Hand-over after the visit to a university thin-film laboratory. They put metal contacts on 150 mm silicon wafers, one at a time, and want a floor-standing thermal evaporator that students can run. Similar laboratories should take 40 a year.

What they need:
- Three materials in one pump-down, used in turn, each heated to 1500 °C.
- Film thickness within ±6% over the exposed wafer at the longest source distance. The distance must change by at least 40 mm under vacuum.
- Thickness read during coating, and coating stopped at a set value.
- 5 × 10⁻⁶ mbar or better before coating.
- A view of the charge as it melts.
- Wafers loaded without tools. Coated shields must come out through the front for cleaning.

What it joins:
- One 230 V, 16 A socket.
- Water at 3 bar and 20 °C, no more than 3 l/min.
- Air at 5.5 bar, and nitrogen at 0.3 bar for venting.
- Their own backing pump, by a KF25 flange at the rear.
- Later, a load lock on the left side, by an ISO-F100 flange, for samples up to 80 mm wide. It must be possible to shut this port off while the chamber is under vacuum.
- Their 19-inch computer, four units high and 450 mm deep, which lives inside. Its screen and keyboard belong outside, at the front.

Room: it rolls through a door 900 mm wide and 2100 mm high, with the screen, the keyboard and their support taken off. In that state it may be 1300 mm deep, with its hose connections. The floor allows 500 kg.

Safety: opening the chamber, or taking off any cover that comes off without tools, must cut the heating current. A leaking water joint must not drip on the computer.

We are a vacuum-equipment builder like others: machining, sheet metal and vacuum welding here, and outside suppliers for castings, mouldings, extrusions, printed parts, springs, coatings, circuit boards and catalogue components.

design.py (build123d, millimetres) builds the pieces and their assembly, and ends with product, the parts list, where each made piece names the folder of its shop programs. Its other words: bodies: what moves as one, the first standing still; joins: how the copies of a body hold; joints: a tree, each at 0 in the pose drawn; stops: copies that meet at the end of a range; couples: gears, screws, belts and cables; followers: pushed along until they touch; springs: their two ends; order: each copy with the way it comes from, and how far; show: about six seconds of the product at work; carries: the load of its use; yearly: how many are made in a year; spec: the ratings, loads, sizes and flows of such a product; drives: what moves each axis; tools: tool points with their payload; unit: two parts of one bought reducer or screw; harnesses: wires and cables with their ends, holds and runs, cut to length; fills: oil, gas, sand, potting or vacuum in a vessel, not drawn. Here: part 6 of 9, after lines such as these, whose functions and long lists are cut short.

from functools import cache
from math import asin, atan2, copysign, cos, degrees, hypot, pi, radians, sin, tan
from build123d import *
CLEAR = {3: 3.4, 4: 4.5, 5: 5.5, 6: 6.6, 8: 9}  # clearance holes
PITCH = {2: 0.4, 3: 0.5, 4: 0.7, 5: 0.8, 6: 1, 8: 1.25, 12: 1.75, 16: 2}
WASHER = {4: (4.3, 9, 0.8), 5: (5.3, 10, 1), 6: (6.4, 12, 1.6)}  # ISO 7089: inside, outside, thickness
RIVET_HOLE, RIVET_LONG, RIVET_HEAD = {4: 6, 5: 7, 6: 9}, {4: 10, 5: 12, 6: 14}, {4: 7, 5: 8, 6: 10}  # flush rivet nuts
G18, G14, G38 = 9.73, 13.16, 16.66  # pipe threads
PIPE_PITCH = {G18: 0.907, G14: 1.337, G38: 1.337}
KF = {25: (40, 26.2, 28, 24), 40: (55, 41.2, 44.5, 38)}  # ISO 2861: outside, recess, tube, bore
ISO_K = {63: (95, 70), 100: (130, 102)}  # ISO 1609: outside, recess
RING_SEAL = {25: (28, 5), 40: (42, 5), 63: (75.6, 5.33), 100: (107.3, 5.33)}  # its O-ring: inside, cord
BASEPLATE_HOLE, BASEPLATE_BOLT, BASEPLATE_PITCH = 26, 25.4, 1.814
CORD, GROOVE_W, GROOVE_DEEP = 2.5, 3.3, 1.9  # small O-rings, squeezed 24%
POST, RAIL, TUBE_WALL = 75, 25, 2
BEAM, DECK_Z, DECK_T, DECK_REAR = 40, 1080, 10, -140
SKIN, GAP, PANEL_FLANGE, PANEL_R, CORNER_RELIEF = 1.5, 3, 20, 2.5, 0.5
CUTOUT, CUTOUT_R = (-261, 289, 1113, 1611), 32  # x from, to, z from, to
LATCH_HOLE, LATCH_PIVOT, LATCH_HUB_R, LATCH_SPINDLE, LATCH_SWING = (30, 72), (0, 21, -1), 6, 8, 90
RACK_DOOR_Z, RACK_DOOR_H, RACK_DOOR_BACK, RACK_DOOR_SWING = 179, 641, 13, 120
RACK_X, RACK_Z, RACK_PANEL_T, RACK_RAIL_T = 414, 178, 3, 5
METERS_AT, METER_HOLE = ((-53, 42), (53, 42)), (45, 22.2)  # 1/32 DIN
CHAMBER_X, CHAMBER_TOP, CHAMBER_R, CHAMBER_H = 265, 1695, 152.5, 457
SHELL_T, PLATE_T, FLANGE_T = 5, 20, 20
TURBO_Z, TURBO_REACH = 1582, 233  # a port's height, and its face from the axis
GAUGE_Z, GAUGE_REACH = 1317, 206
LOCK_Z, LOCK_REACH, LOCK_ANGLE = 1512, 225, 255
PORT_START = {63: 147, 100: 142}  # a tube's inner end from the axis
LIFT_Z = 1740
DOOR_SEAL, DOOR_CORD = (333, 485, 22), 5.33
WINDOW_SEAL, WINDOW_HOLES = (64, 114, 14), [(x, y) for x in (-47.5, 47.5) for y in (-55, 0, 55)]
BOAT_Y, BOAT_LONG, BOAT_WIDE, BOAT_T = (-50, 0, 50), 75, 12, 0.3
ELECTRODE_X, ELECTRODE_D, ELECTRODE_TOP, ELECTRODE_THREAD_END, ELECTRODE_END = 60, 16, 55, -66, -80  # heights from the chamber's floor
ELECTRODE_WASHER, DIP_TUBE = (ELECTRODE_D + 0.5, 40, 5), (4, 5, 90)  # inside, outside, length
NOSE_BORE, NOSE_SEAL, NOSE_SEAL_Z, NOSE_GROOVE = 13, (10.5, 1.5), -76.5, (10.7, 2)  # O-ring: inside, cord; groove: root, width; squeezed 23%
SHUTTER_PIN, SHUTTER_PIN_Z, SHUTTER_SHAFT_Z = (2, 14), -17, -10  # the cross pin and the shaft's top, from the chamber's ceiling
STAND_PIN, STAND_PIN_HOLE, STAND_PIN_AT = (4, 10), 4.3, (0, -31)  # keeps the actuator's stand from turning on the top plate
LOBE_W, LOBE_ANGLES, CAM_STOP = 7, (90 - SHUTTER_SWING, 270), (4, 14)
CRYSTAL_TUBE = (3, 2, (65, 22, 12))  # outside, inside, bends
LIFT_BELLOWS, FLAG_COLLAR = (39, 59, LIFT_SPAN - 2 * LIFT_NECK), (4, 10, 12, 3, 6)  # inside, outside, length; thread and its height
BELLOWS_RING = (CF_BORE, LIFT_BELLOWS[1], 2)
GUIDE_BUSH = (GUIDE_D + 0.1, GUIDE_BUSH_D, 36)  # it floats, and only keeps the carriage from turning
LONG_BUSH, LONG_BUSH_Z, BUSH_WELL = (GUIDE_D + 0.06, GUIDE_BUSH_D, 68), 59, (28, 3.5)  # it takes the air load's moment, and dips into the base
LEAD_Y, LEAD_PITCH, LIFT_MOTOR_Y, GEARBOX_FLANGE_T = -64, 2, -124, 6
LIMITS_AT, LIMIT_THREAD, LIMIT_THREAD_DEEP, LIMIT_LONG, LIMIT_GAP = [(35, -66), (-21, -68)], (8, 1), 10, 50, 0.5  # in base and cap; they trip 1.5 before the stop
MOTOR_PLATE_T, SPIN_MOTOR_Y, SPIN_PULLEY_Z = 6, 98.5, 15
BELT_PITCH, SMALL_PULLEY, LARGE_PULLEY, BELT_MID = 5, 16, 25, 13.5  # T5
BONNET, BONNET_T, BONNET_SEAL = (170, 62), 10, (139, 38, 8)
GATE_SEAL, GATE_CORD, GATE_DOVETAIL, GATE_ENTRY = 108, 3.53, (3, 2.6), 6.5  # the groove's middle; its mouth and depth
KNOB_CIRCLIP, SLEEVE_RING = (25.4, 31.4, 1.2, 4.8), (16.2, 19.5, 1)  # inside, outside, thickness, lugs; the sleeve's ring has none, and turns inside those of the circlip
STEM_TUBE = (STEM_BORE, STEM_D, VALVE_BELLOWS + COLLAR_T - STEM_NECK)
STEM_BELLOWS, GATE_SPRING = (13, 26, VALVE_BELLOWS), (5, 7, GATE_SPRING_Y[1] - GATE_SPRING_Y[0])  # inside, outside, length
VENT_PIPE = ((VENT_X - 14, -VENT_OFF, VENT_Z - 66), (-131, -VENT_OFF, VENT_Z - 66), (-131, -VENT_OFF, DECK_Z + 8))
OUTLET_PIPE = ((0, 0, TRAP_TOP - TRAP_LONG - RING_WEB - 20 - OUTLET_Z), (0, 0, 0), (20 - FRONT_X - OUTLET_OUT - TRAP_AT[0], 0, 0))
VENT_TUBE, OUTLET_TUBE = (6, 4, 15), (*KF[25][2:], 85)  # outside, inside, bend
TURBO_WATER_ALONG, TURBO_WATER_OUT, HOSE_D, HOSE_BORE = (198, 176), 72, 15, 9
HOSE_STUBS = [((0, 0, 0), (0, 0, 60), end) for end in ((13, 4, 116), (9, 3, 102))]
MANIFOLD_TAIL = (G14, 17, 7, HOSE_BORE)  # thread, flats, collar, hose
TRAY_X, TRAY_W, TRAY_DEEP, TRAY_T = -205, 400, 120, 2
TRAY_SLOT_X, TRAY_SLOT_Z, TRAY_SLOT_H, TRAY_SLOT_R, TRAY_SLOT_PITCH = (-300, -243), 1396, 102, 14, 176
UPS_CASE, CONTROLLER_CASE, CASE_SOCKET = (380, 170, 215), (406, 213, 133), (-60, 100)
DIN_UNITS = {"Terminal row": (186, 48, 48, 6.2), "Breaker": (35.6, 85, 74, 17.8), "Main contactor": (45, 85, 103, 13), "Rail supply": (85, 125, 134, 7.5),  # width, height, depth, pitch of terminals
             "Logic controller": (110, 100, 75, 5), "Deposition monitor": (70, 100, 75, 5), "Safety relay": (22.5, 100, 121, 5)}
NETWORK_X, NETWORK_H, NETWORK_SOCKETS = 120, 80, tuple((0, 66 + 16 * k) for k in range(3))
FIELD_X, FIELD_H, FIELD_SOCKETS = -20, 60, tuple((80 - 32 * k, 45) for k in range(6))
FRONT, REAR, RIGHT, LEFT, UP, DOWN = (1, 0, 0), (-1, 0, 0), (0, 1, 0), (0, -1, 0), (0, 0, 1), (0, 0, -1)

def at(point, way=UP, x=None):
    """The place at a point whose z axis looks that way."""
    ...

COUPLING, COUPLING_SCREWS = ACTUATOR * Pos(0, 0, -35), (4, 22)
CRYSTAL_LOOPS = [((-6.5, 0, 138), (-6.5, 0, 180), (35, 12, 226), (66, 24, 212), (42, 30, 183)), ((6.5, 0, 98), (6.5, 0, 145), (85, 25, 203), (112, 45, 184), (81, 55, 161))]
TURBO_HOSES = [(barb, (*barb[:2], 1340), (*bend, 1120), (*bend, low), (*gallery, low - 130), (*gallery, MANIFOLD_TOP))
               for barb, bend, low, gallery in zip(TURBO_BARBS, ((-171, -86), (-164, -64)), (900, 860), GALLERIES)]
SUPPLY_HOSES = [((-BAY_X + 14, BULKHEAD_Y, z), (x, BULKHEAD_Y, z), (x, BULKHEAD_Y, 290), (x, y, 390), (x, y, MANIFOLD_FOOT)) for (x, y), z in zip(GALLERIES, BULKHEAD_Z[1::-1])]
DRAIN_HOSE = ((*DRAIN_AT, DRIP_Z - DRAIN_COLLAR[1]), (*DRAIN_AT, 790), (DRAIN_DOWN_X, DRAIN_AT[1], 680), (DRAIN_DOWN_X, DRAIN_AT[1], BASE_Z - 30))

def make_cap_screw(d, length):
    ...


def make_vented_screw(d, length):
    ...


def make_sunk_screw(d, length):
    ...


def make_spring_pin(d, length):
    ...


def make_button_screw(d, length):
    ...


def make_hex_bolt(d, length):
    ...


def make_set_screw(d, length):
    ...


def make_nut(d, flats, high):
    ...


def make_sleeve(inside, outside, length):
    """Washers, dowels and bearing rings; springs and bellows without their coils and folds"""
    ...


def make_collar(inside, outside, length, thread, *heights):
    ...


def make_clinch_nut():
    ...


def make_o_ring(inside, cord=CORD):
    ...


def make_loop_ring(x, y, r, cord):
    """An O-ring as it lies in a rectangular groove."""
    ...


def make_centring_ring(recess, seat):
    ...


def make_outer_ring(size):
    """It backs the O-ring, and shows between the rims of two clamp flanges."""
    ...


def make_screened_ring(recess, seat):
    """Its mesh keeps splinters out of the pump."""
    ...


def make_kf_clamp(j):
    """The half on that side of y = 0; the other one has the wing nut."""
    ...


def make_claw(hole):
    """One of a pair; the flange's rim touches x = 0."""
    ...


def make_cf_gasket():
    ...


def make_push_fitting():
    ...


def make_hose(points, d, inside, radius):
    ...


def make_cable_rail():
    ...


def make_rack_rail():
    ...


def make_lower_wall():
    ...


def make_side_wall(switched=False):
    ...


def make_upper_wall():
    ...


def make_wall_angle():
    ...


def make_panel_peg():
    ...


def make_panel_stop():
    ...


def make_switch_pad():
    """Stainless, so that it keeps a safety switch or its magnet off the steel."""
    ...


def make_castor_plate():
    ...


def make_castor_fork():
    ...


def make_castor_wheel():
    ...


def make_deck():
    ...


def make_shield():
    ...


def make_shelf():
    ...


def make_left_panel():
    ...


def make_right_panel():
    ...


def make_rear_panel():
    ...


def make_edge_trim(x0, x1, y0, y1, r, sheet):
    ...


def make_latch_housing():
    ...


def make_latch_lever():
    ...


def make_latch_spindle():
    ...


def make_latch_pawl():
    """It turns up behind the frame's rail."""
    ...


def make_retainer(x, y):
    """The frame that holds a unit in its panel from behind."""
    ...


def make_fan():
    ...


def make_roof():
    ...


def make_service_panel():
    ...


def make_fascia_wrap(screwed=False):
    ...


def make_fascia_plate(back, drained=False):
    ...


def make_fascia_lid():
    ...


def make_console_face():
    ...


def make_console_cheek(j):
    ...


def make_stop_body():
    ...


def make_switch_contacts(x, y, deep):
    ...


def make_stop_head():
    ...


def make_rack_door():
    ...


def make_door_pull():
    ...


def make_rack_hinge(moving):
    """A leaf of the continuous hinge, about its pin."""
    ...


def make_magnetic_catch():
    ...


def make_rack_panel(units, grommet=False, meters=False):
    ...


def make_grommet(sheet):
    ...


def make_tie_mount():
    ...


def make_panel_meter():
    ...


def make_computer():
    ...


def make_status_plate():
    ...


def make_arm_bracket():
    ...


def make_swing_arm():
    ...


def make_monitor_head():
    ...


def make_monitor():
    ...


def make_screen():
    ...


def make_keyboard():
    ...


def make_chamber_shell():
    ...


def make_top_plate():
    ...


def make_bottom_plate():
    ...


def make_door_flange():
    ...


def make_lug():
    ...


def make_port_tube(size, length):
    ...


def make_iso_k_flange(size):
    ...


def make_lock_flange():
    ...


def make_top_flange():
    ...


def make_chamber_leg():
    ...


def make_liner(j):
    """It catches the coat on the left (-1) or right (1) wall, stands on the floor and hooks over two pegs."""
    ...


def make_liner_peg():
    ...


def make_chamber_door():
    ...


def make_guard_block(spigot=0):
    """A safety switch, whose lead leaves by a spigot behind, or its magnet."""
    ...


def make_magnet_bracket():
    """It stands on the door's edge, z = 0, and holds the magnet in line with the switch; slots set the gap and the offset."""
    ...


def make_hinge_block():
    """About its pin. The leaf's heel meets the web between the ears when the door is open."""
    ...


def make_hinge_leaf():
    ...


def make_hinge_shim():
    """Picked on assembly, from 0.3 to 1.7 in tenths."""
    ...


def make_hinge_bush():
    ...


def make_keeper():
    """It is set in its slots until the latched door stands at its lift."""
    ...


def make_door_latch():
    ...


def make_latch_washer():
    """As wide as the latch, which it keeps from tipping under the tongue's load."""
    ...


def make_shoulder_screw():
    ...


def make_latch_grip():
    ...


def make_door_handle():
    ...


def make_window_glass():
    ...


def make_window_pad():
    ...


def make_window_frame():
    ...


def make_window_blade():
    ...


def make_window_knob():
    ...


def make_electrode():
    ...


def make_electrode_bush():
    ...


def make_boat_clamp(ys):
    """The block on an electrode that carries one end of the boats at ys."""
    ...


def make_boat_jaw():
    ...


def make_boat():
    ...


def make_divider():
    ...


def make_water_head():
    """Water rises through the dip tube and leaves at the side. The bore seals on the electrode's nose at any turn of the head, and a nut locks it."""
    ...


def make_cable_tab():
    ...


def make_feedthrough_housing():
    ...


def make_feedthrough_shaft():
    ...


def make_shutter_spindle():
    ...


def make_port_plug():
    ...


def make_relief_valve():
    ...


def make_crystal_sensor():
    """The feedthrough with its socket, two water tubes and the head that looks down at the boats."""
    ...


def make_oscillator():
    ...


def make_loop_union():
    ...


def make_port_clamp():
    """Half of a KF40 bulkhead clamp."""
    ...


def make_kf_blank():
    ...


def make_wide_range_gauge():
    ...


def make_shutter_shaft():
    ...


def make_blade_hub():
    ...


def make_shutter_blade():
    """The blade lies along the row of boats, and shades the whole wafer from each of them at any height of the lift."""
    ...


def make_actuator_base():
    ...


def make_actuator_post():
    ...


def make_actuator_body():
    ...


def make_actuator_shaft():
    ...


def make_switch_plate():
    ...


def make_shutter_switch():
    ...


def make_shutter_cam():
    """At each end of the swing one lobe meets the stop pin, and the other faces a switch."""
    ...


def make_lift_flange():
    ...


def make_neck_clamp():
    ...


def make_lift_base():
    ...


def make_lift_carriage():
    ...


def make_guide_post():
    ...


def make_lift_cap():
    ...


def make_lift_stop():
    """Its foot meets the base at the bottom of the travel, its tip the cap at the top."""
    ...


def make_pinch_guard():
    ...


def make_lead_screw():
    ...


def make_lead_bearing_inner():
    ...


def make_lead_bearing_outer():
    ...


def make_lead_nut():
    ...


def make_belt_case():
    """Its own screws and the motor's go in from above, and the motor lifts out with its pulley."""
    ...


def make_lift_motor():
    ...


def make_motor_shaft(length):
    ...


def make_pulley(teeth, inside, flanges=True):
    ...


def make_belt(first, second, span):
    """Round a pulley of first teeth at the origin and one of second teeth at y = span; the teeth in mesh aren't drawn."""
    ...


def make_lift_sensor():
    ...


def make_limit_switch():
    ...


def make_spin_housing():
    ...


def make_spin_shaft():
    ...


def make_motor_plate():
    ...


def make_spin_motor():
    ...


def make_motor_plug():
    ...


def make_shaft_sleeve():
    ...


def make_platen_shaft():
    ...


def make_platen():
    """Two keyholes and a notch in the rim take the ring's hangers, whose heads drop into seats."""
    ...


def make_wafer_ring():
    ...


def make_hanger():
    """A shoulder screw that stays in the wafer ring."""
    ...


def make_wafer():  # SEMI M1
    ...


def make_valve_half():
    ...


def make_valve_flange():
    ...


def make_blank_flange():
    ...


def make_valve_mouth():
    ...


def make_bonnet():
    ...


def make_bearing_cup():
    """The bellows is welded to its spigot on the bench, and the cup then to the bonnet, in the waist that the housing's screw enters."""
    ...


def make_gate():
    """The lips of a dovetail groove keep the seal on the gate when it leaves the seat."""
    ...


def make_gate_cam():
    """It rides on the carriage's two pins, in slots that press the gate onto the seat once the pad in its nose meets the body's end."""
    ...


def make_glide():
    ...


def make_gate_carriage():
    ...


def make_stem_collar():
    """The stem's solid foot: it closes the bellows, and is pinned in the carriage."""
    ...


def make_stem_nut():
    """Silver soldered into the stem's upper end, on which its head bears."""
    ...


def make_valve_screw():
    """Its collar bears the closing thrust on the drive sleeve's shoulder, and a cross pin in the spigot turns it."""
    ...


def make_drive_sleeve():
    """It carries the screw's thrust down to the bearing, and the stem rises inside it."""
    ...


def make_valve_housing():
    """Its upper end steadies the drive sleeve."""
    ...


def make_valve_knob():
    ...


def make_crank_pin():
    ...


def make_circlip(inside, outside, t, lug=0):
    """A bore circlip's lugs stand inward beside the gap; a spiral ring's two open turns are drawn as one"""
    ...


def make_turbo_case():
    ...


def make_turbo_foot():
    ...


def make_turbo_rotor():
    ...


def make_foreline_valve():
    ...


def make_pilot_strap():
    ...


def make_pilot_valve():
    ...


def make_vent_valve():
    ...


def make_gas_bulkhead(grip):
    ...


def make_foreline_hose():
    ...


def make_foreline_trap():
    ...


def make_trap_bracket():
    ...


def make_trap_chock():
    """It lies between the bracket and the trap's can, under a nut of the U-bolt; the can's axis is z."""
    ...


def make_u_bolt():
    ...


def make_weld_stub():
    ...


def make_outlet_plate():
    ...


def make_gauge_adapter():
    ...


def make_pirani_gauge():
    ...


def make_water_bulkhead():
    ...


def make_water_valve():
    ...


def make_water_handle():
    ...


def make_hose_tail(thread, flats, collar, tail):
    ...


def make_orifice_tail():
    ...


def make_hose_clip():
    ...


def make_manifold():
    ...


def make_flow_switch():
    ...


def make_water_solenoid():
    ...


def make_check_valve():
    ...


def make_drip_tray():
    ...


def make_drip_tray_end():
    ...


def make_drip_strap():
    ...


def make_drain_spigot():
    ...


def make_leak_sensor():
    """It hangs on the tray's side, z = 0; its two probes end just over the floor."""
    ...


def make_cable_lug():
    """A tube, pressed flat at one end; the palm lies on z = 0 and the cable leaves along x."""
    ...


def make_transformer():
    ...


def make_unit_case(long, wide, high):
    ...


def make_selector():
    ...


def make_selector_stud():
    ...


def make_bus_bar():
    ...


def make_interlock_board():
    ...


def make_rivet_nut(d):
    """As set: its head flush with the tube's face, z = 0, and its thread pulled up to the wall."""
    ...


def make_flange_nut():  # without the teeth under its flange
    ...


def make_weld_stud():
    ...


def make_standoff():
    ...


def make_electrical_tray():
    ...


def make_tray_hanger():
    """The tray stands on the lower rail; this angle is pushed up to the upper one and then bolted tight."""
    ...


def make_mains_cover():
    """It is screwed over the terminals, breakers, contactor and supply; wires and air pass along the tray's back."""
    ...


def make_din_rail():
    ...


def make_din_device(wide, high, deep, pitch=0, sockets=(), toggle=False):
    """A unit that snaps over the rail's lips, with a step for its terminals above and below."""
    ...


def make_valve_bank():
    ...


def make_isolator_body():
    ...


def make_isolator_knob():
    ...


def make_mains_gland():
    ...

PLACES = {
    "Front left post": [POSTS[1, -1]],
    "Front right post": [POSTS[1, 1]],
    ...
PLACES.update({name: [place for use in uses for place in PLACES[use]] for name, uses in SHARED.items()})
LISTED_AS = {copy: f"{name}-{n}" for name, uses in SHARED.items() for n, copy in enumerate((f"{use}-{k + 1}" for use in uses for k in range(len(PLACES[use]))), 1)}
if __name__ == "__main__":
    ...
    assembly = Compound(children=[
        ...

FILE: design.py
        *[place * make_cable_rail() for place in PLACES["Cable rail"]],  # Cable rail
        *[place * make_rack_rail() for place in PLACES["Rack rail"]],  # Rack rail
        *[place * make_lower_wall() for place in PLACES["Lower wall"]],  # Lower wall
        *[place * make_side_wall() for place in PLACES["Left wall"]],  # Left wall
        *[place * make_side_wall(True) for place in PLACES["Right wall"]],  # Right wall
        *[place * make_upper_wall() for place in PLACES["Upper wall"]],  # Upper wall
        *[place * make_button_screw(5, 16) for place in PLACES["M5x16 button screw"]],  # M5x16 button screw
        *[place * make_wall_angle() for place in PLACES["Wall angle"]],  # Wall angle
        *[place * make_button_screw(5, 12) for place in PLACES["M5x12 button screw"]],  # M5x12 button screw
        *[place * make_sleeve(*WASHER[5]) for place in PLACES["Angle washer"]],  # Angle washer
        *[place * make_nut(5, 8, 4.7) for place in PLACES["M5 nut"]],  # M5 nut
        *[place * make_panel_peg() for place in PLACES["Panel peg"]],  # Panel peg
        *[place * make_panel_stop() for place in PLACES["Panel stop"]],  # Panel stop
        *[place * make_switch_pad() for place in PLACES["Switch pad"]],  # Switch pad
        *[place * make_guard_block(6) for place in PLACES["Panel switch"]],  # Panel switch
        *[place * make_guard_block() for place in PLACES["Panel magnet"]],  # Panel magnet
        *[place * make_cap_screw(4, 12) for place in PLACES["M4x12 cap screw"]],  # M4x12 cap screw
        *[place * make_rivet_nut(5) for place in PLACES["Frame nut"]],  # Frame nut
        *[place * make_rivet_nut(6) for place in PLACES["Deck nut"]],  # Deck nut
        *[place * make_rivet_nut(4) for place in PLACES["M4 rivet nut"]],  # M4 rivet nut
        *[place * make_castor_plate() for place in PLACES["Castor plate"]],  # Castor plate
        *[place * make_castor_fork() for place in PLACES["Castor fork"]],  # Castor fork
        *[place * make_castor_wheel() for place in PLACES["Castor wheel"]],  # Castor wheel
        *[place * make_hex_bolt(8, 14) for place in PLACES["Castor bolt"]],  # Castor bolt
        *[place * make_deck() for place in PLACES["Deck"]],  # Deck
        *[place * make_cap_screw(6, 25) for place in PLACES["M6x25 cap screw"]],  # M6x25 cap screw
        *[place * make_shield() for place in PLACES["Shield"]],  # Shield
        *[place * make_button_screw(5, 10) for place in PLACES["M5x10 button screw"]],  # M5x10 button screw
        *[place * make_shelf() for place in PLACES["Shelf"]],  # Shelf
        *[place * make_left_panel() for place in PLACES["Left panel"]],  # Left panel
        *[place * make_right_panel() for place in PLACES["Right panel"]],  # Right panel
        *[place * make_rear_panel() for place in PLACES["Rear panel"]],  # Rear panel
        *[place * make_edge_trim(*CUTOUT, CUTOUT_R, SKIN) for place in PLACES["Edge trim"]],  # Edge trim
        *[place * make_latch_housing() for place in PLACES["Latch housing"]],  # Latch housing
        *[place * make_latch_lever() for place in PLACES["Latch lever"]],  # Latch lever
        *[place * make_latch_spindle() for place in PLACES["Latch spindle"]],  # Latch spindle
        *[place * make_latch_pawl() for place in PLACES["Latch pawl"]],  # Latch pawl
        *[place * make_retainer(*LATCH_HOLE) for place in PLACES["Latch retainer"]],  # Latch retainer
        *[place * make_fan() for place in PLACES["Fan"]],  # Fan
        *[place * make_button_screw(4, 10) for place in PLACES["M4x10 button screw"]],  # M4x10 button screw
        *[place * make_roof() for place in PLACES["Roof"]],  # Roof
        *[place * make_service_panel() for place in PLACES["Service panel"]],  # Service panel
        *[place * make_fascia_wrap() for place in PLACES["Fascia wrap"]],  # Fascia wrap
        *[place * make_fascia_wrap(True) for place in PLACES["Band wrap"]],  # Band wrap
        *[place * make_fascia_lid() for place in PLACES["Fascia lid"]],  # Fascia lid
        *[place * make_fascia_plate(SKIN) for place in PLACES["Fascia floor"]],  # Fascia floor
        *[place * make_fascia_plate(SKIN, True) for place in PLACES["Band floor"]],  # Band floor
        *[place * make_console_face() for place in PLACES["Console face"]],  # Console face
        *[place * make_console_cheek(-1) for place in PLACES["Left console cheek"]],  # Left console cheek
        *[place * make_console_cheek(1) for place in PLACES["Right console cheek"]],  # Right console cheek
        *[place * make_clinch_nut() for place in PLACES["M6 clinch nut"]],  # M6 clinch nut

        *[place * make_cap_screw(6, 10) for place in PLACES["Fascia screw"]],  # Fascia screw
        *[place * make_button_screw(6, 10) for place in PLACES["Band screw"]],  # Band screw
        *[place * make_stop_body() for place in PLACES["Stop button body"]],  # Stop button body
        *[place * make_stop_head() for place in PLACES["Stop button head"]],  # Stop button head
        *[place * make_switch_contacts(30, 40, 47) for place in PLACES["Stop button contacts"]],  # Stop button contacts
        *[place * make_nut(22, 27, 6) for place in PLACES["Switch nut"]],  # Switch nut
        *[place * make_rack_door() for place in PLACES["Rack door"]],  # Rack door
        *[place * make_fascia_plate(RACK_DOOR_BACK + 3) for place in PLACES["Rack door end"]],  # Rack door end
        *[place * make_door_pull() for place in PLACES["Door pull"]],  # Door pull
        *[place * make_rack_hinge(False) for place in PLACES["Rack hinge fixed leaf"]],  # Rack hinge fixed leaf
        *[place * make_rack_hinge(True) for place in PLACES["Rack hinge moving leaf"]],  # Rack hinge moving leaf
        *[place * make_button_screw(5, 16) for place in PLACES["Rack hinge screw"]],  # Rack hinge screw
        *[place * make_magnetic_catch() for place in PLACES["Magnetic catch"]],  # Magnetic catch
        *[place * make_button_screw(4, 16) for place in PLACES["Catch screw"]],  # Catch screw
        *[place * make_rack_panel(4) for place in PLACES["Blank panel"]],  # Blank panel
        *[place * make_rack_panel(2, meters=True) for place in PLACES["Meter panel"]],  # Meter panel
        *[place * make_rack_panel(4, grommet=True) for place in PLACES["Cable panel"]],  # Cable panel
        *[place * make_rack_panel(1) for place in PLACES["Filler panel"]],  # Filler panel
        *[place * make_grommet(RACK_PANEL_T) for place in PLACES["Grommet"]],  # Grommet
        *[place * make_grommet(TUBE_WALL) for place in PLACES["Post grommet"]],  # Post grommet
        *[place * make_tie_mount() for place in PLACES["Tie mount"]],  # Tie mount
        *[place * make_panel_meter() for place in PLACES["Temperature controller"]],  # Temperature controller
        *[place * make_retainer(*METER_HOLE) for place in PLACES["Controller retainer"]],  # Controller retainer
        *[place * make_computer() for place in PLACES["Computer"]],  # Computer
        *[place * make_status_plate() for place in PLACES["Computer status plate"]],  # Computer status plate
        *[place * make_sleeve(0, 11, 9) for place in PLACES["Computer thumb screw"]],  # Computer thumb screw
        *[place * make_arm_bracket() for place in PLACES["Arm bracket"]],  # Arm bracket
        *[place * make_swing_arm() for place in PLACES["Swing arm"]],  # Swing arm
        *[place * make_monitor_head() for place in PLACES["Monitor head"]],  # Monitor head
        *[place * make_sleeve(9, 16, POST - TUBE_WALL) for place in PLACES["Arm sleeve"]],  # Arm sleeve
        *[place * make_cap_screw(8, 90) for place in PLACES["Arm bolt"]],  # Arm bolt
        *[place * make_nut(8, 13, 6.8) for place in PLACES["M8 nut"]],  # M8 nut
        *[place * make_monitor() for place in PLACES["Monitor"]],  # Monitor
        *[place * make_screen() for place in PLACES["Monitor screen"]],  # Monitor screen
        *[place * make_keyboard() for place in PLACES["Keyboard"]],  # Keyboard
        *[place * make_chamber_shell() for place in PLACES["Chamber shell"]],  # Chamber shell
        *[place * make_top_plate() for place in PLACES["Top plate"]],  # Top plate
        *[place * make_bottom_plate() for place in PLACES["Bottom plate"]],  # Bottom plate
        *[place * make_door_flange() for place in PLACES["Door flange"]],  # Door flange
        *[place * make_lug() for place in PLACES["Lifting lug"]],  # Lifting lug
        *[place * make_port_tube(100, TURBO_REACH - PORT_START[100]) for place in PLACES["Turbo tube"]],  # Turbo tube
        *[place * make_port_tube(100, LOCK_REACH - PORT_START[100]) for place in PLACES["Lock tube"]],  # Lock tube
        *[place * make_port_tube(63, GAUGE_REACH - PORT_START[63]) for place in PLACES["Gauge tube"]],  # Gauge tube
        *[place * make_port_tube(40, LIFT_Z - CHAMBER_TOP + PLATE_T) for place in PLACES["Top tube"]],  # Top tube
        *[place * make_iso_k_flange(100) for place in PLACES["Turbo flange"]],  # Turbo flange
        *[place * make_iso_k_flange(63) for place in PLACES["Gauge flange"]],  # Gauge flange
        *[place * make_lock_flange() for place in PLACES["Lock flange"]],  # Lock flange
        *[place * make_top_flange() for place in PLACES["Top flange"]],  # Top flange
        *[place * make_chamber_leg() for place in PLACES["Chamber leg"]],  # Chamber leg
        *[place * make_cap_screw(8, 25) for place in PLACES["M8x25 cap screw"]],  # M8x25 cap screw
        *[place * make_liner_peg() for place in PLACES["Liner peg"]],  # Liner peg
        *[place * make_liner(-1) for place in PLACES["Left liner"]],  # Left liner
        *[place * make_liner(1) for place in PLACES["Right liner"]],  # Right liner
        *[place * make_chamber_door() for place in PLACES["Chamber door"]],  # Chamber door
        *[place * make_guard_block(6) for place in PLACES["Door switch"]],  # Door switch
        *[place * make_guard_block() for place in PLACES["Door magnet"]],  # Door magnet
        *[place * make_cap_screw(4, 16) for place in PLACES["M4x16 cap screw"]],  # M4x16 cap screw
        *[place * make_magnet_bracket() for place in PLACES["Magnet bracket"]],  # Magnet bracket
        *[place * make_sleeve(*WASHER[4]) for place in PLACES["Bracket washer"]],  # Bracket washer
        *[place * make_nut(4, 7, 3.2) for place in PLACES["M4 nut"]],  # M4 nut
        *[place * make_loop_ring(*DOOR_SEAL, DOOR_CORD) for place in PLACES["Door seal"]],  # Door seal
        *[place * make_hinge_block() for place in PLACES["Hinge block"]],  # Hinge block
        *[place * make_hinge_leaf() for place in PLACES["Hinge leaf"]],  # Hinge leaf
        *[place * make_hinge_shim() for place in PLACES["Hinge shim"]],  # Hinge shim
        *[place * make_hinge_bush() for place in PLACES["Hinge bush"]],  # Hinge bush
        *[place * make_sleeve(0, 10, 60) for place in PLACES["Hinge pin"]],  # Hinge pin
        *[place * make_keeper() for place in PLACES["Latch keeper"]],  # Latch keeper
        *[place * make_sleeve(*WASHER[6]) for place in PLACES["Keeper washer"]],  # Keeper washer
        *[place * make_cap_screw(6, 35) for place in PLACES["Keeper screw"]],  # Keeper screw
        *[place * make_door_latch() for place in PLACES["Door latch"]],  # Door latch
        *[place * make_latch_grip() for place in PLACES["Latch grip"]],  # Latch grip
        *[place * make_latch_washer() for place in PLACES["Latch washer"]],  # Latch washer
        *[place * make_sleeve(8.4, 16, 0.5) for place in PLACES["Latch spring washer"]],  # Latch spring washer
        *[place * make_shoulder_screw() for place in PLACES["Latch screw"]],  # Latch screw
        *[place * make_sleeve(0, 6, 16) for place in PLACES["Latch stop pin"]],  # Latch stop pin
        *[place * make_door_handle() for place in PLACES["Door handle"]],  # Door handle
        *[place * make_cap_screw(6, 20) for place in PLACES["Handle screw"]],  # Handle screw
        *[place * make_loop_ring(*WINDOW_SEAL, CORD) for place in PLACES["Window seal"]],  # Window seal
        *[place * make_window_glass() for place in PLACES["Window glass"]],  # Window glass
        *[place * make_window_pad() for place in PLACES["Window pad"]],  # Window pad
        *[place * make_window_frame() for place in PLACES["Window frame"]],  # Window frame
        *[place * make_cap_screw(5, 25) for place in PLACES["Window screw"]],  # Window screw
        *[place * make_feedthrough_housing() for place in PLACES["Window feedthrough"]],  # Window feedthrough
        *[place * make_feedthrough_shaft() for place in PLACES["Window spindle"]],  # Window spindle
        *[place * make_window_knob() for place in PLACES["Window knob"]],  # Window knob
        *[place * make_set_screw(4, 5) for place in PLACES["M4x5 set screw"]],  # M4x5 set screw
        *[place * make_o_ring(28) for place in PLACES["Window feedthrough seal"]],  # Window feedthrough seal
        *[place * make_nut(BASEPLATE_BOLT, 36, 10) for place in PLACES["Window feedthrough nut"]],  # Window feedthrough nut
        *[place * make_spring_pin(4, 20) for place in PLACES["Window stop pin"]],  # Window stop pin
        *[place * make_window_blade() for place in PLACES["Window blade"]],  # Window blade
        *[place * make_blade_hub() for place in PLACES["Window hub"]],  # Window hub
        *[place * make_electrode() for place in PLACES["Electrode"]],  # Electrode
        *[place * make_electrode_bush() for place in PLACES["Electrode bush"]],  # Electrode bush
        *[place * make_sleeve(*ELECTRODE_WASHER) for place in PLACES["Electrode washer"]],  # Electrode washer
        *[place * make_o_ring(BASEPLATE_HOLE) for place in PLACES["Bush seal"]],  # Bush seal
        *[place * make_o_ring(ELECTRODE_D) for place in PLACES["Electrode seal"]],  # Electrode seal
        *[place * make_nut(16, 24, 8) for place in PLACES["M16 thin nut"]],  # M16 thin nut
        *[place * make_cable_tab() for place in PLACES["Cable tab"]],  # Cable tab
        *[place * make_water_head() for place in PLACES["Water head"]],  # Water head
        *[place * make_o_ring(*NOSE_SEAL) for place in PLACES["Head seal"]],  # Head seal
        *[place * make_sleeve(*DIP_TUBE) for place in PLACES["Dip tube"]],  # Dip tube
        *[place * make_push_fitting() for place in PLACES["Head fitting"]],  # Head fitting
        *[place * make_boat_clamp((0,)) for place in PLACES["Boat clamp"]],  # Boat clamp
        *[place * make_boat_clamp(BOAT_Y) for place in PLACES["Common bar"]],  # Common bar
        *[place * make_boat() for place in PLACES["Boat"]],  # Boat
        *[place * make_boat_jaw() for place in PLACES["Boat jaw"]],  # Boat jaw
        *[place * make_divider() for place in PLACES["Divider"]],  # Divider
        *[place * make_vented_screw(4, 8) for place in PLACES["Divider screw"]],  # Divider screw
        *[place * make_port_plug() for place in PLACES["Port plug"]],  # Port plug
        *[place * make_relief_valve() for place in PLACES["Relief valve"]],  # Relief valve
        *[place * make_crystal_sensor() for place in PLACES["Crystal sensor"]],  # Crystal sensor
        *[place * make_oscillator() for place in PLACES["Crystal oscillator"]],  # Crystal oscillator
        *[place * make_cap_screw(5, 10) for place in PLACES["Oscillator screw"]],  # Oscillator screw
        *[place * make_o_ring(28) for place in PLACES["Baseplate seal"]],  # Baseplate seal
        *[place * make_nut(BASEPLATE_BOLT, 36, 10) for place in PLACES["Baseplate nut"]],  # Baseplate nut
        *[place * make_hose(CRYSTAL_LOOPS[0], *CRYSTAL_TUBE) for place in PLACES["Crystal feed tube"]],  # Crystal feed tube
        *[place * make_hose(CRYSTAL_LOOPS[1], *CRYSTAL_TUBE) for place in PLACES["Crystal return tube"]],  # Crystal return tube
        *[place * make_loop_union() for place in PLACES["Loop union"]],  # Loop union
        *[place * make_centring_ring(KF[40][1], RING_SEAL[40][0]) for place in PLACES["Port ring"]],  # Port ring
        *[place * make_o_ring(*RING_SEAL[40]) for place in PLACES["Port seal"]],  # Port seal
        *[place * make_kf_blank() for place in PLACES["Spare port blank"]],  # Spare port blank
        *[place * make_wide_range_gauge() for place in PLACES["Wide range gauge"]],  # Wide range gauge
        *[place * make_port_clamp() for place in PLACES["Port clamp"]],  # Port clamp
        *[place * make_cap_screw(5, 20) for place in PLACES["Port screw"]],  # Port screw
        *[place * make_feedthrough_housing() for place in PLACES["Shutter feedthrough"]],  # Shutter feedthrough
        *[place * make_shutter_spindle() for place in PLACES["Shutter spindle"]],  # Shutter spindle
        *[place * make_shutter_shaft() for place in PLACES["Shutter shaft"]],  # Shutter shaft
        *[place * make_spring_pin(*SHUTTER_PIN) for place in PLACES["Shutter pin"]],  # Shutter pin
        *[place * make_blade_hub() for place in PLACES["Shutter hub"]],  # Shutter hub
        *[place * make_shutter_blade() for place in PLACES["Shutter blade"]],  # Shutter blade
        *[place * make_actuator_base() for place in PLACES["Actuator base"]],  # Actuator base
        *[place * make_spring_pin(*STAND_PIN) for place in PLACES["Stand pin"]],  # Stand pin
        *[place * make_actuator_post() for place in PLACES["Actuator post"]],  # Actuator post
        *[place * make_sunk_screw(4, 12) for place in PLACES["Post screw"]],  # Post screw
        *[place * make_collar(6, 19, 26, 4, *COUPLING_SCREWS) for place in PLACES["Shutter coupling"]],  # Shutter coupling
        *[place * make_actuator_body() for place in PLACES["Actuator body"]],  # Actuator body
        *[place * make_actuator_shaft() for place in PLACES["Actuator shaft"]],  # Actuator shaft
        *[place * make_switch_plate() for place in PLACES["Switch plate"]],  # Switch plate
        *[place * make_cap_screw(4, 45) for place in PLACES["Actuator screw"]],  # Actuator screw
        *[place * make_shutter_switch() for place in PLACES["Shutter sensor"]],  # Shutter sensor
        *[place * make_cap_screw(2, 16) for place in PLACES["Shutter sensor screw"]],  # Shutter sensor screw
        *[place * make_shutter_cam() for place in PLACES["Shutter cam"]],  # Shutter cam
        *[place * make_spring_pin(*CAM_STOP) for place in PLACES["Cam stop pin"]],  # Cam stop pin
        *[place * make_lift_flange() for place in PLACES["Lower lift flange"]],  # Lower lift flange
        *[place * make_lift_flange() for place in PLACES["Upper lift flange"]],  # Upper lift flange
        *[place * make_sleeve(*LIFT_BELLOWS) for place in PLACES["Lift bellows"]],  # Lift bellows
        *[place * make_sleeve(*BELLOWS_RING) for place in PLACES["Bellows ring"]],  # Bellows ring
        *[place * make_cf_gasket() for place in PLACES["CF40 gasket"]],  # CF40 gasket
        *[place * make_hex_bolt(6, 25) for place in PLACES["M6x25 flange bolt"]],  # M6x25 flange bolt
        *[place * make_lift_base() for place in PLACES["Lift base"]],  # Lift base
        *[place * make_lift_carriage() for place in PLACES["Lift carriage"]],  # Lift carriage
        *[place * make_neck_clamp() for place in PLACES["Neck clamp"]],  # Neck clamp
        *[place * make_cap_screw(4, 25) for place in PLACES["Neck clamp screw"]],  # Neck clamp screw
        *[place * make_guide_post() for place in PLACES["Guide post"]],  # Guide post
        *[place * make_sunk_screw(5, 16) for place in PLACES["Guide screw"]],  # Guide screw
        *[place * make_sleeve(*GUIDE_BUSH) for place in PLACES["Guide bush"]],  # Guide bush
        *[place * make_sleeve(*LONG_BUSH) for place in PLACES["Long guide bush"]],  # Long guide bush
        *[place * make_lift_cap() for place in PLACES["Lift cap"]],  # Lift cap
        *[place * make_pinch_guard() for place in PLACES["Pinch guard"]],  # Pinch guard
        *[place * make_lead_screw() for place in PLACES["Lead screw"]],  # Lead screw
        *[place * make_lead_nut() for place in PLACES["Lead nut"]],  # Lead nut
        *[place * make_cap_screw(3, 12) for place in PLACES["Lead nut screw"]],  # Lead nut screw
        *[place * make_lead_bearing_outer() for place in PLACES["Lead bearing outer"]],  # Lead bearing outer
        *[place * make_lead_bearing_inner() for place in PLACES["Lead bearing inner"]],  # Lead bearing inner
        *[place * make_belt_case() for place in PLACES["Belt case"]],  # Belt case
        *[place * make_cap_screw(5, 35) for place in PLACES["M5x35 cap screw"]],  # M5x35 cap screw
        *[place * make_lift_motor() for place in PLACES["Lift motor"]],  # Lift motor
        *[place * make_motor_shaft(26) for place in PLACES["Lift motor shaft"]],  # Lift motor shaft
        *[place * make_pulley(SMALL_PULLEY, 8) for place in PLACES["Lead pulley"]],  # Lead pulley
        *[place * make_set_screw(4, 6) for place in PLACES["M4x6 set screw"]],  # M4x6 set screw
        *[place * make_pulley(SMALL_PULLEY, 8, flanges=False) for place in PLACES["Lift motor pulley"]],  # Lift motor pulley
        *[place * make_belt(SMALL_PULLEY, SMALL_PULLEY, LEAD_Y - LIFT_MOTOR_Y) for place in PLACES["Lift belt"]],  # Lift belt
        *[place * make_sleeve(0, 4, 100) for place in PLACES["Flag rod"]],  # Flag rod
        *[place * make_collar(*FLAG_COLLAR) for place in PLACES["Flag collar"]],  # Flag collar
        *[place * make_set_screw(3, 3) for place in PLACES["Flag screw"]],  # Flag screw
        *[place * make_lift_stop() for place in PLACES["Lift stop"]],  # Lift stop
        *[place * make_nut(6, 10, 5.2) for place in PLACES["M6 nut"]],  # M6 nut
        *[place * make_lift_sensor() for place in PLACES["Lift sensor"]],  # Lift sensor
        *[place * make_cap_screw(3, 8) for place in PLACES["Lift sensor screw"]],  # Lift sensor screw
        *[place * make_limit_switch() for place in PLACES["Limit switch"]],  # Limit switch
        *[place * make_nut(LIMIT_THREAD[0], 13, 4) for place in PLACES["Limit switch nut"]],  # Limit switch nut
        *[place * make_spin_housing() for place in PLACES["Spin feedthrough"]],  # Spin feedthrough
        *[place * make_spin_shaft() for place in PLACES["Spin spindle"]],  # Spin spindle
        *[place * make_motor_plate() for place in PLACES["Motor plate"]],  # Motor plate
        *[place * make_cap_screw(4, 20) for place in PLACES["Motor plate screw"]],  # Motor plate screw
        *[place * make_spin_motor() for place in PLACES["Spin motor"]],  # Spin motor
        *[place * make_motor_shaft(35) for place in PLACES["Spin motor shaft"]],  # Spin motor shaft
        *[place * make_motor_plug() for place in PLACES["Motor plug"]],  # Motor plug
        *[place * make_pulley(LARGE_PULLEY, 10) for place in PLACES["Spin pulley"]],  # Spin pulley
        *[place * make_pulley(SMALL_PULLEY, 8) for place in PLACES["Spin motor pulley"]],  # Spin motor pulley
        *[place * make_belt(LARGE_PULLEY, SMALL_PULLEY, SPIN_MOTOR_Y) for place in PLACES["Spin belt"]],  # Spin belt
        *[place * make_shaft_sleeve() for place in PLACES["Shaft sleeve"]],  # Shaft sleeve
        *[place * make_platen_shaft() for place in PLACES["Platen shaft"]],  # Platen shaft
        *[place * make_platen() for place in PLACES["Platen"]],  # Platen
        *[place * make_set_screw(5, 8) for place in PLACES["Platen set screw"]],  # Platen set screw
        *[place * make_wafer_ring() for place in PLACES["Wafer ring"]],  # Wafer ring
        *[place * make_wafer() for place in PLACES["Wafer"]],  # Wafer
        *[place * make_hanger() for place in PLACES["Wafer ring screw"]],  # Wafer ring screw
        *[place * make_valve_half() for place in PLACES["Valve half"]],  # Valve half
        *[place * make_valve_flange() for place in PLACES["Valve flange"]],  # Valve flange
        *[place * make_valve_mouth() for place in PLACES["Valve mouth"]],  # Valve mouth
        *[place * make_bonnet() for place in PLACES["Bonnet"]],  # Bonnet
        *[place * make_loop_ring(*BONNET_SEAL, CORD) for place in PLACES["Bonnet seal"]],  # Bonnet seal
        *[place * make_hex_bolt(5, 20) for place in PLACES["Bonnet bolt"]],  # Bonnet bolt
        *[place * make_gate() for place in PLACES["Gate"]],  # Gate
        *[place * make_gate_cam() for place in PLACES["Gate cam"]],  # Gate cam
        *[place * make_vented_screw(5, 10) for place in PLACES["Gate screw"]],  # Gate screw
        *[place * make_o_ring(GATE_SEAL - GATE_CORD, GATE_CORD) for place in PLACES["Gate seal"]],  # Gate seal
        *[place * make_gate_carriage() for place in PLACES["Gate carriage"]],  # Gate carriage
        *[place * make_glide() for place in PLACES["Glide"]],  # Glide
        *[place * make_sleeve(0, 5, 40) for place in PLACES["Ramp pin"]],  # Ramp pin
        *[place * make_sleeve(*GATE_SPRING) for place in PLACES["Gate spring"]],  # Gate spring
        *[place * make_sleeve(*STEM_TUBE) for place in PLACES["Valve stem"]],  # Valve stem
        *[place * make_stem_collar() for place in PLACES["Stem collar"]],  # Stem collar
        *[place * make_spring_pin(3, 16) for place in PLACES["Valve spring pin"]],  # Valve spring pin
        *[place * make_sleeve(*STEM_BELLOWS) for place in PLACES["Valve bellows"]],  # Valve bellows
        *[place * make_stem_nut() for place in PLACES["Stem nut"]],  # Stem nut
        *[place * make_valve_screw() for place in PLACES["Valve screw"]],  # Valve screw
        *[place * make_drive_sleeve() for place in PLACES["Drive sleeve"]],  # Drive sleeve
        *[place * make_circlip(*SLEEVE_RING) for place in PLACES["Sleeve circlip"]],  # Sleeve circlip
        *[place * make_bearing_cup() for place in PLACES["Bearing cup"]],  # Bearing cup
        *[place * make_sleeve(21.26, 30, 7) for place in PLACES["Knob bearing outer"]],  # Knob bearing outer
        *[place * make_sleeve(17, 21.2, 7) for place in PLACES["Knob bearing inner"]],  # Knob bearing inner
        *[place * make_circlip(*KNOB_CIRCLIP) for place in PLACES["Knob circlip"]],  # Knob circlip
        *[place * make_valve_housing() for place in PLACES["Valve housing"]],  # Valve housing
        *[place * make_set_screw(6, 6) for place in PLACES["Housing screw"]],  # Housing screw
        *[place * make_valve_knob() for place in PLACES["Valve knob"]],  # Valve knob
        *[place * make_set_screw(6, 25) for place in PLACES["Knob screw"]],  # Knob screw
        *[place * make_crank_pin() for place in PLACES["Crank pin"]],  # Crank pin
        *[place * make_blank_flange() for place in PLACES["Blank flange"]],  # Blank flange
        *[place * make_sleeve(8.4, 16, 1.6) for place in PLACES["Valve washer"]],  # Valve washer
        *[place * make_hex_bolt(8, 30) for place in PLACES["Valve bolt"]],  # Valve bolt
        *[place * make_centring_ring(ISO_K[100][1], RING_SEAL[100][0]) for place in PLACES["Large ring"]],  # Large ring
        *[place * make_o_ring(*RING_SEAL[100]) for place in PLACES["Large seal"]],  # Large seal
        *[place * make_screened_ring(ISO_K[100][1], RING_SEAL[100][0]) for place in PLACES["Turbo ring"]],  # Turbo ring
        *[place * make_outer_ring(100) for place in PLACES["Turbo outer ring"]],  # Turbo outer ring
        *[place * make_o_ring(*RING_SEAL[100]) for place in PLACES["Turbo seal"]],  # Turbo seal
        *[place * make_turbo_case() for place in PLACES["Turbo case"]],  # Turbo case
        *[place * make_turbo_foot() for place in PLACES["Turbo foot"]],  # Turbo foot
        *[place * make_turbo_rotor() for place in PLACES["Turbo rotor"]],  # Turbo rotor
        *[place * make_claw(CLEAR[8]) for place in PLACES["Claw"]],  # Claw
        *[place * make_claw(8) for place in PLACES["Tapped claw"]],  # Tapped claw
        *[place * make_hex_bolt(8, 40) for place in PLACES["Claw bolt"]],  # Claw bolt
        *[place * make_centring_ring(ISO_K[63][1], RING_SEAL[63][0]) for place in PLACES["Gauge ring"]],  # Gauge ring
        *[place * make_outer_ring(63) for place in PLACES["Gauge outer ring"]],  # Gauge outer ring
        *[place * make_o_ring(*RING_SEAL[63]) for place in PLACES["Gauge seal"]],  # Gauge seal
        *[place * make_gauge_adapter() for place in PLACES["Gauge adapter"]],  # Gauge adapter
        *[place * make_pirani_gauge() for place in PLACES["Pirani gauge"]],  # Pirani gauge
        *[place * make_foreline_valve() for place in PLACES["Foreline valve"]],  # Foreline valve
        *[place * make_pilot_strap() for place in PLACES["Pilot strap"]],  # Pilot strap
        *[place * make_pilot_valve() for place in PLACES["Pilot valve"]],  # Pilot valve
        *[place * make_cap_screw(4, 8) for place in PLACES["Strap screw"]],  # Strap screw
        *[place * make_vent_valve() for place in PLACES["Vent valve"]],  # Vent valve
        *[place * make_hose(VENT_PIPE, *VENT_TUBE) for place in PLACES["Vent pipe"]],  # Vent pipe
        *[place * make_gas_bulkhead(DECK_T) for place in PLACES["Deck union"]],  # Deck union
        *[place * make_gas_bulkhead(POST) for place in PLACES["Gas bulkhead"]],  # Gas bulkhead
        *[place * make_nut(12, 18, 6) for place in PLACES["Union nut"]],  # Union nut
        *[place * make_foreline_hose() for place in PLACES["Foreline hose"]],  # Foreline hose
        *[place * make_foreline_trap() for place in PLACES["Foreline trap"]],  # Foreline trap
        *[place * make_trap_bracket() for place in PLACES["Trap bracket"]],  # Trap bracket
        *[place * make_trap_chock() for place in PLACES["Trap chock"]],  # Trap chock
        *[place * make_u_bolt() for place in PLACES["Trap bolt"]],  # Trap bolt
        *[place * make_hose(OUTLET_PIPE, *OUTLET_TUBE) for place in PLACES["Outlet pipe"]],  # Outlet pipe
        *[place * make_weld_stub() for place in PLACES["Outlet stub"]],  # Outlet stub
        *[place * make_outlet_plate() for place in PLACES["Outlet plate"]],  # Outlet plate
        *[place * make_centring_ring(KF[25][1], RING_SEAL[25][0]) for place in PLACES["Small ring"]],  # Small ring
        *[place * make_o_ring(*RING_SEAL[25]) for place in PLACES["Small seal"]],  # Small seal
        *[place * make_kf_clamp(-1) for place in PLACES["Hinged clamp"]],  # Hinged clamp
        *[place * make_kf_clamp(1) for place in PLACES["Clamp half"]],  # Clamp half
        *[place * make_water_bulkhead() for place in PLACES["Water bulkhead"]],  # Water bulkhead
        *[place * make_nut(20, 24, 6) for place in PLACES["Bulkhead nut"]],  # Bulkhead nut
        *[place * make_water_valve() for place in PLACES["Water valve"]],  # Water valve
        *[place * make_water_handle() for place in PLACES["Water handle"]],  # Water handle
        *[place * make_hose_tail(G38, 19, 36, 13) for place in PLACES["Outer hose tail"]],  # Outer hose tail
        *[place * make_hose(HOSE_STUBS[0], 19, 13, 60) for place in PLACES["Feed hose stub"]],  # Feed hose stub
        *[place * make_hose(HOSE_STUBS[1], 21, 13, 60) for place in PLACES["Return hose stub"]],  # Return hose stub
        *[place * make_manifold() for place in PLACES["Manifold"]],  # Manifold
        *[place * make_hose_tail(*MANIFOLD_TAIL) for place in PLACES["Manifold tail"]],  # Manifold tail
        *[place * make_orifice_tail() for place in PLACES["Orifice tail"]],  # Orifice tail
        *[place * make_push_fitting() for place in PLACES["Manifold fitting"]],  # Manifold fitting
        *[place * make_flow_switch() for place in PLACES["Flow switch"]],  # Flow switch
        *[place * make_water_solenoid() for place in PLACES["Water solenoid"]],  # Water solenoid
        *[place * make_check_valve() for place in PLACES["Check valve"]],  # Check valve
        *[place * make_hose(TURBO_HOSES[0], HOSE_D, HOSE_BORE, 60) for place in PLACES["Turbo return hose"]],  # Turbo return hose
        *[place * make_hose(TURBO_HOSES[1], HOSE_D, HOSE_BORE, 60) for place in PLACES["Turbo feed hose"]],  # Turbo feed hose
        *[place * make_hose(SUPPLY_HOSES[0], HOSE_D, HOSE_BORE, 60) for place in PLACES["Main return hose"]],  # Main return hose
        *[place * make_hose(SUPPLY_HOSES[1], HOSE_D, HOSE_BORE, 60) for place in PLACES["Main feed hose"]],  # Main feed hose
        *[place * make_hose_clip() for place in PLACES["Hose clip"]],  # Hose clip
        *[place * make_drip_tray() for place in PLACES["Drip tray"]],  # Drip tray
        *[place * make_drip_tray_end() for place in PLACES["Drip tray end"]],  # Drip tray end
        *[place * make_drain_spigot() for place in PLACES["Drain spigot"]],  # Drain spigot
        *[place * make_hose(DRAIN_HOSE, HOSE_D, HOSE_BORE, 60) for place in PLACES["Drain hose"]],  # Drain hose
        *[place * make_drip_strap() for place in PLACES["Drip strap"]],  # Drip strap
        *[place * make_leak_sensor() for place in PLACES["Leak sensor"]],  # Leak sensor
        *[place * make_transformer() for place in PLACES["Transformer"]],  # Transformer
        *[place * make_hex_bolt(8, 16) for place in PLACES["Transformer bolt"]],  # Transformer bolt
        *[place * make_unit_case(*UPS_CASE) for place in PLACES["Backup supply"]],  # Backup supply

        *[place * make_unit_case(*CONTROLLER_CASE) for place in PLACES["Power controller"]],  # Power controller
        *[place * make_selector() for place in PLACES["Source contactor"]],  # Source contactor
        *[place * make_selector_stud() for place in PLACES["Contactor stud"]],  # Contactor stud
        *[place * make_cap_screw(5, 12) for place in PLACES["Contactor screw"]],  # Contactor screw
        *[place * make_nut(8, 13, 4) for place in PLACES["Back nut"]],  # Back nut
        *[place * make_bus_bar() for place in PLACES["Bus bar"]],  # Bus bar
        *[place * make_hex_bolt(8, 20) for place in PLACES["Lug bolt"]],  # Lug bolt
        *[place * make_cable_lug() for place in PLACES["Cable lug"]],  # Cable lug
        *[place * make_weld_stud() for place in PLACES["Earth stud"]],  # Earth stud
        *[place * make_weld_stud() for place in PLACES["Chamber earth stud"]],  # Chamber earth stud
        *[place * make_flange_nut() for place in PLACES["Earth nut"]],  # Earth nut
        *[place * make_electrical_tray() for place in PLACES["Electrical tray"]],  # Electrical tray
        *[place * make_button_screw(5, 16) for place in PLACES["Tray screw"]],  # Tray screw
        *[place * make_tray_hanger() for place in PLACES["Tray hanger"]],  # Tray hanger
        *[place * make_mains_cover() for place in PLACES["Mains cover"]],  # Mains cover
        *[place * make_button_screw(4, 12) for place in PLACES["Cover screw"]],  # Cover screw
        *[place * make_edge_trim(*TRAY_SLOT_X, -TRAY_SLOT_H / 2, TRAY_SLOT_H / 2, TRAY_SLOT_R, TRAY_T) for place in PLACES["Slot trim"]],  # Slot trim
        *[place * make_din_rail() for place in PLACES["Mounting rail"]],  # Mounting rail
        *[place * make_din_device(*DIN_UNITS["Terminal row"]) for place in PLACES["Terminal row"]],  # Terminal row
        *[place * make_din_device(*DIN_UNITS["Breaker"], toggle=True) for place in PLACES["Breaker"]],  # Breaker
        *[place * make_din_device(*DIN_UNITS["Main contactor"]) for place in PLACES["Main contactor"]],  # Main contactor
        *[place * make_din_device(*DIN_UNITS["Rail supply"]) for place in PLACES["Rail supply"]],  # Rail supply
        *[place * make_din_device(*DIN_UNITS["Logic controller"]) for place in PLACES["Logic controller"]],  # Logic controller
        *[place * make_din_device(*DIN_UNITS["Deposition monitor"]) for place in PLACES["Deposition monitor"]],  # Deposition monitor
        *[place * make_din_device(*DIN_UNITS["Safety relay"]) for place in PLACES["Safety relay"]],  # Safety relay
        *[place * make_din_device(30, NETWORK_H, 126, sockets=NETWORK_SOCKETS) for place in PLACES["Network switch"]],  # Network switch
        *[place * make_din_device(200, FIELD_H, 76, sockets=FIELD_SOCKETS) for place in PLACES["Field module"]],  # Field module
        *[place * make_valve_bank() for place in PLACES["Valve bank"]],  # Valve bank
        *[place * make_cap_screw(4, 30) for place in PLACES["Valve bank screw"]],  # Valve bank screw
        *[place * make_interlock_board() for place in PLACES["Interlock board"]],  # Interlock board
        *[place * make_standoff() for place in PLACES["Board standoff"]],  # Board standoff
        *[place * make_button_screw(3, 6) for place in PLACES["Board screw"]],  # Board screw
        *[place * make_isolator_body() for place in PLACES["Isolator"]],  # Isolator
        *[place * make_switch_contacts(48, 60, 62) for place in PLACES["Isolator contacts"]],  # Isolator contacts
        *[place * make_isolator_knob() for place in PLACES["Isolator knob"]],  # Isolator knob
        *[place * make_mains_gland() for place in PLACES["Mains gland"]],  # Mains gland
    ])


# ---- The product


def made(material, finish="stainless", **words):
    return {"material": material, "finish": finish, **words}


def stock(name):
    """Stock screws, nuts, washers and pins to ISO are stainless."""
    return {"bought": name, **({"material": SS, "finish": "stainless"} if name.startswith("ISO") else {})}


def bought(name, material, finish, grams, **words):
    return {"bought": name, "material": material, "finish": finish, "grams": grams, **words}


def spot(place, *point):
    return [round(v, 3) for v in (place * Pos(*point or (0, 0, 0))).position]


def way(place, direction=UP):
    return [round(v, 6) for v in (place * Pos(*direction)).position - place.position]


def tapped(d, places, deep, pitch=None):
    """Threads that run from each place down its z axis."""
    return [{"male": False, "d": d, "pitch": pitch or {**PITCH, **PIPE_PITCH}[d], "from": spot(place), "to": spot(place, 0, 0, -deep)} for place in places]


def threaded(d, z0, z1, pitch=None):
    return [dict(tapped(d, [Pos(0, 0, z0)], z0 - z1, pitch)[0], male=True)]


def vented(d, length):
    return bought(f"vented socket cap screw M{d}x{length}, A2", SS, "stainless", round(d * d * (length + 2 * d) / 180), threads=threaded(d, 0, -length))


def rivet_nut(d):
    return bought(f"flush rivet nut M{d} x {RIVET_LONG[d]}, sheet 1-3, steel", "zinc steel", "zinc steel", round(d * d / 15, 1), threads=tapped(d, [Pos(0, 0, -TUBE_WALL)], RIVET_LONG[d] - TUBE_WALL))


def spring_pin(d, length):
    return bought(f"slotted spring pin ISO 8752 {d} x {length}, A2", "stainless spring steel 301", "stainless", round(d * d * length / 260, 1))


def seal(size):
    return {"bought": f"FKM O-ring {size}", "material": FKM, "finish": "black rubber"}


def centring(size, material, grams):
    return bought(f"{size} centring ring with its FKM O-ring", material, "black rubber" if material == FKM else "stainless", grams)


def pulley(teeth, inside, kind="with flanges"):
    return bought(f"timing pulley T5, {teeth} teeth, 10 mm belt, bore {inside}, {kind}", "aluminium", "aluminium", 2 * teeth, threads=tapped(4, [at((inside / 2 + 6, 0, 3), FRONT)], 6))


def hose(points, inside, outside, finish):
    length = sum((Vector(b) - Vector(a)).length for a, b in zip(points, points[1:]))
    return bought(f"braided water hose {inside} x {outside}, {length:.0f} long", "rubber EPDM", finish, round(length * (outside**2 - inside**2) / 1100))


def each(*names):
    """Copies by name; the name of a piece, or of a stock part's use, stands for all its copies."""
    return [LISTED_AS.get(copy, copy) for name in names for copy in ([f"{name}-{k + 1}" for k in range(len(PLACES[name]))] if name in PLACES else [name])]


def some(name, *numbers):
    return each(*[f"{name}-{k}" for k in numbers])


def place_of(copy):
    name, _, number = copy.rpartition("-")
    return PLACES[name][int(number) - 1]


STEEL, SHEET, SS, ALU, ALU_SHEET, FKM = "mild steel S235", "steel DC01", "stainless steel 304", "aluminium 6061-T6", "aluminium 5052-H32", "rubber FKM"
GREY, BLACK, BLASTED = "#c3c5c2 paint", "#2c2c30 paint", "stainless"
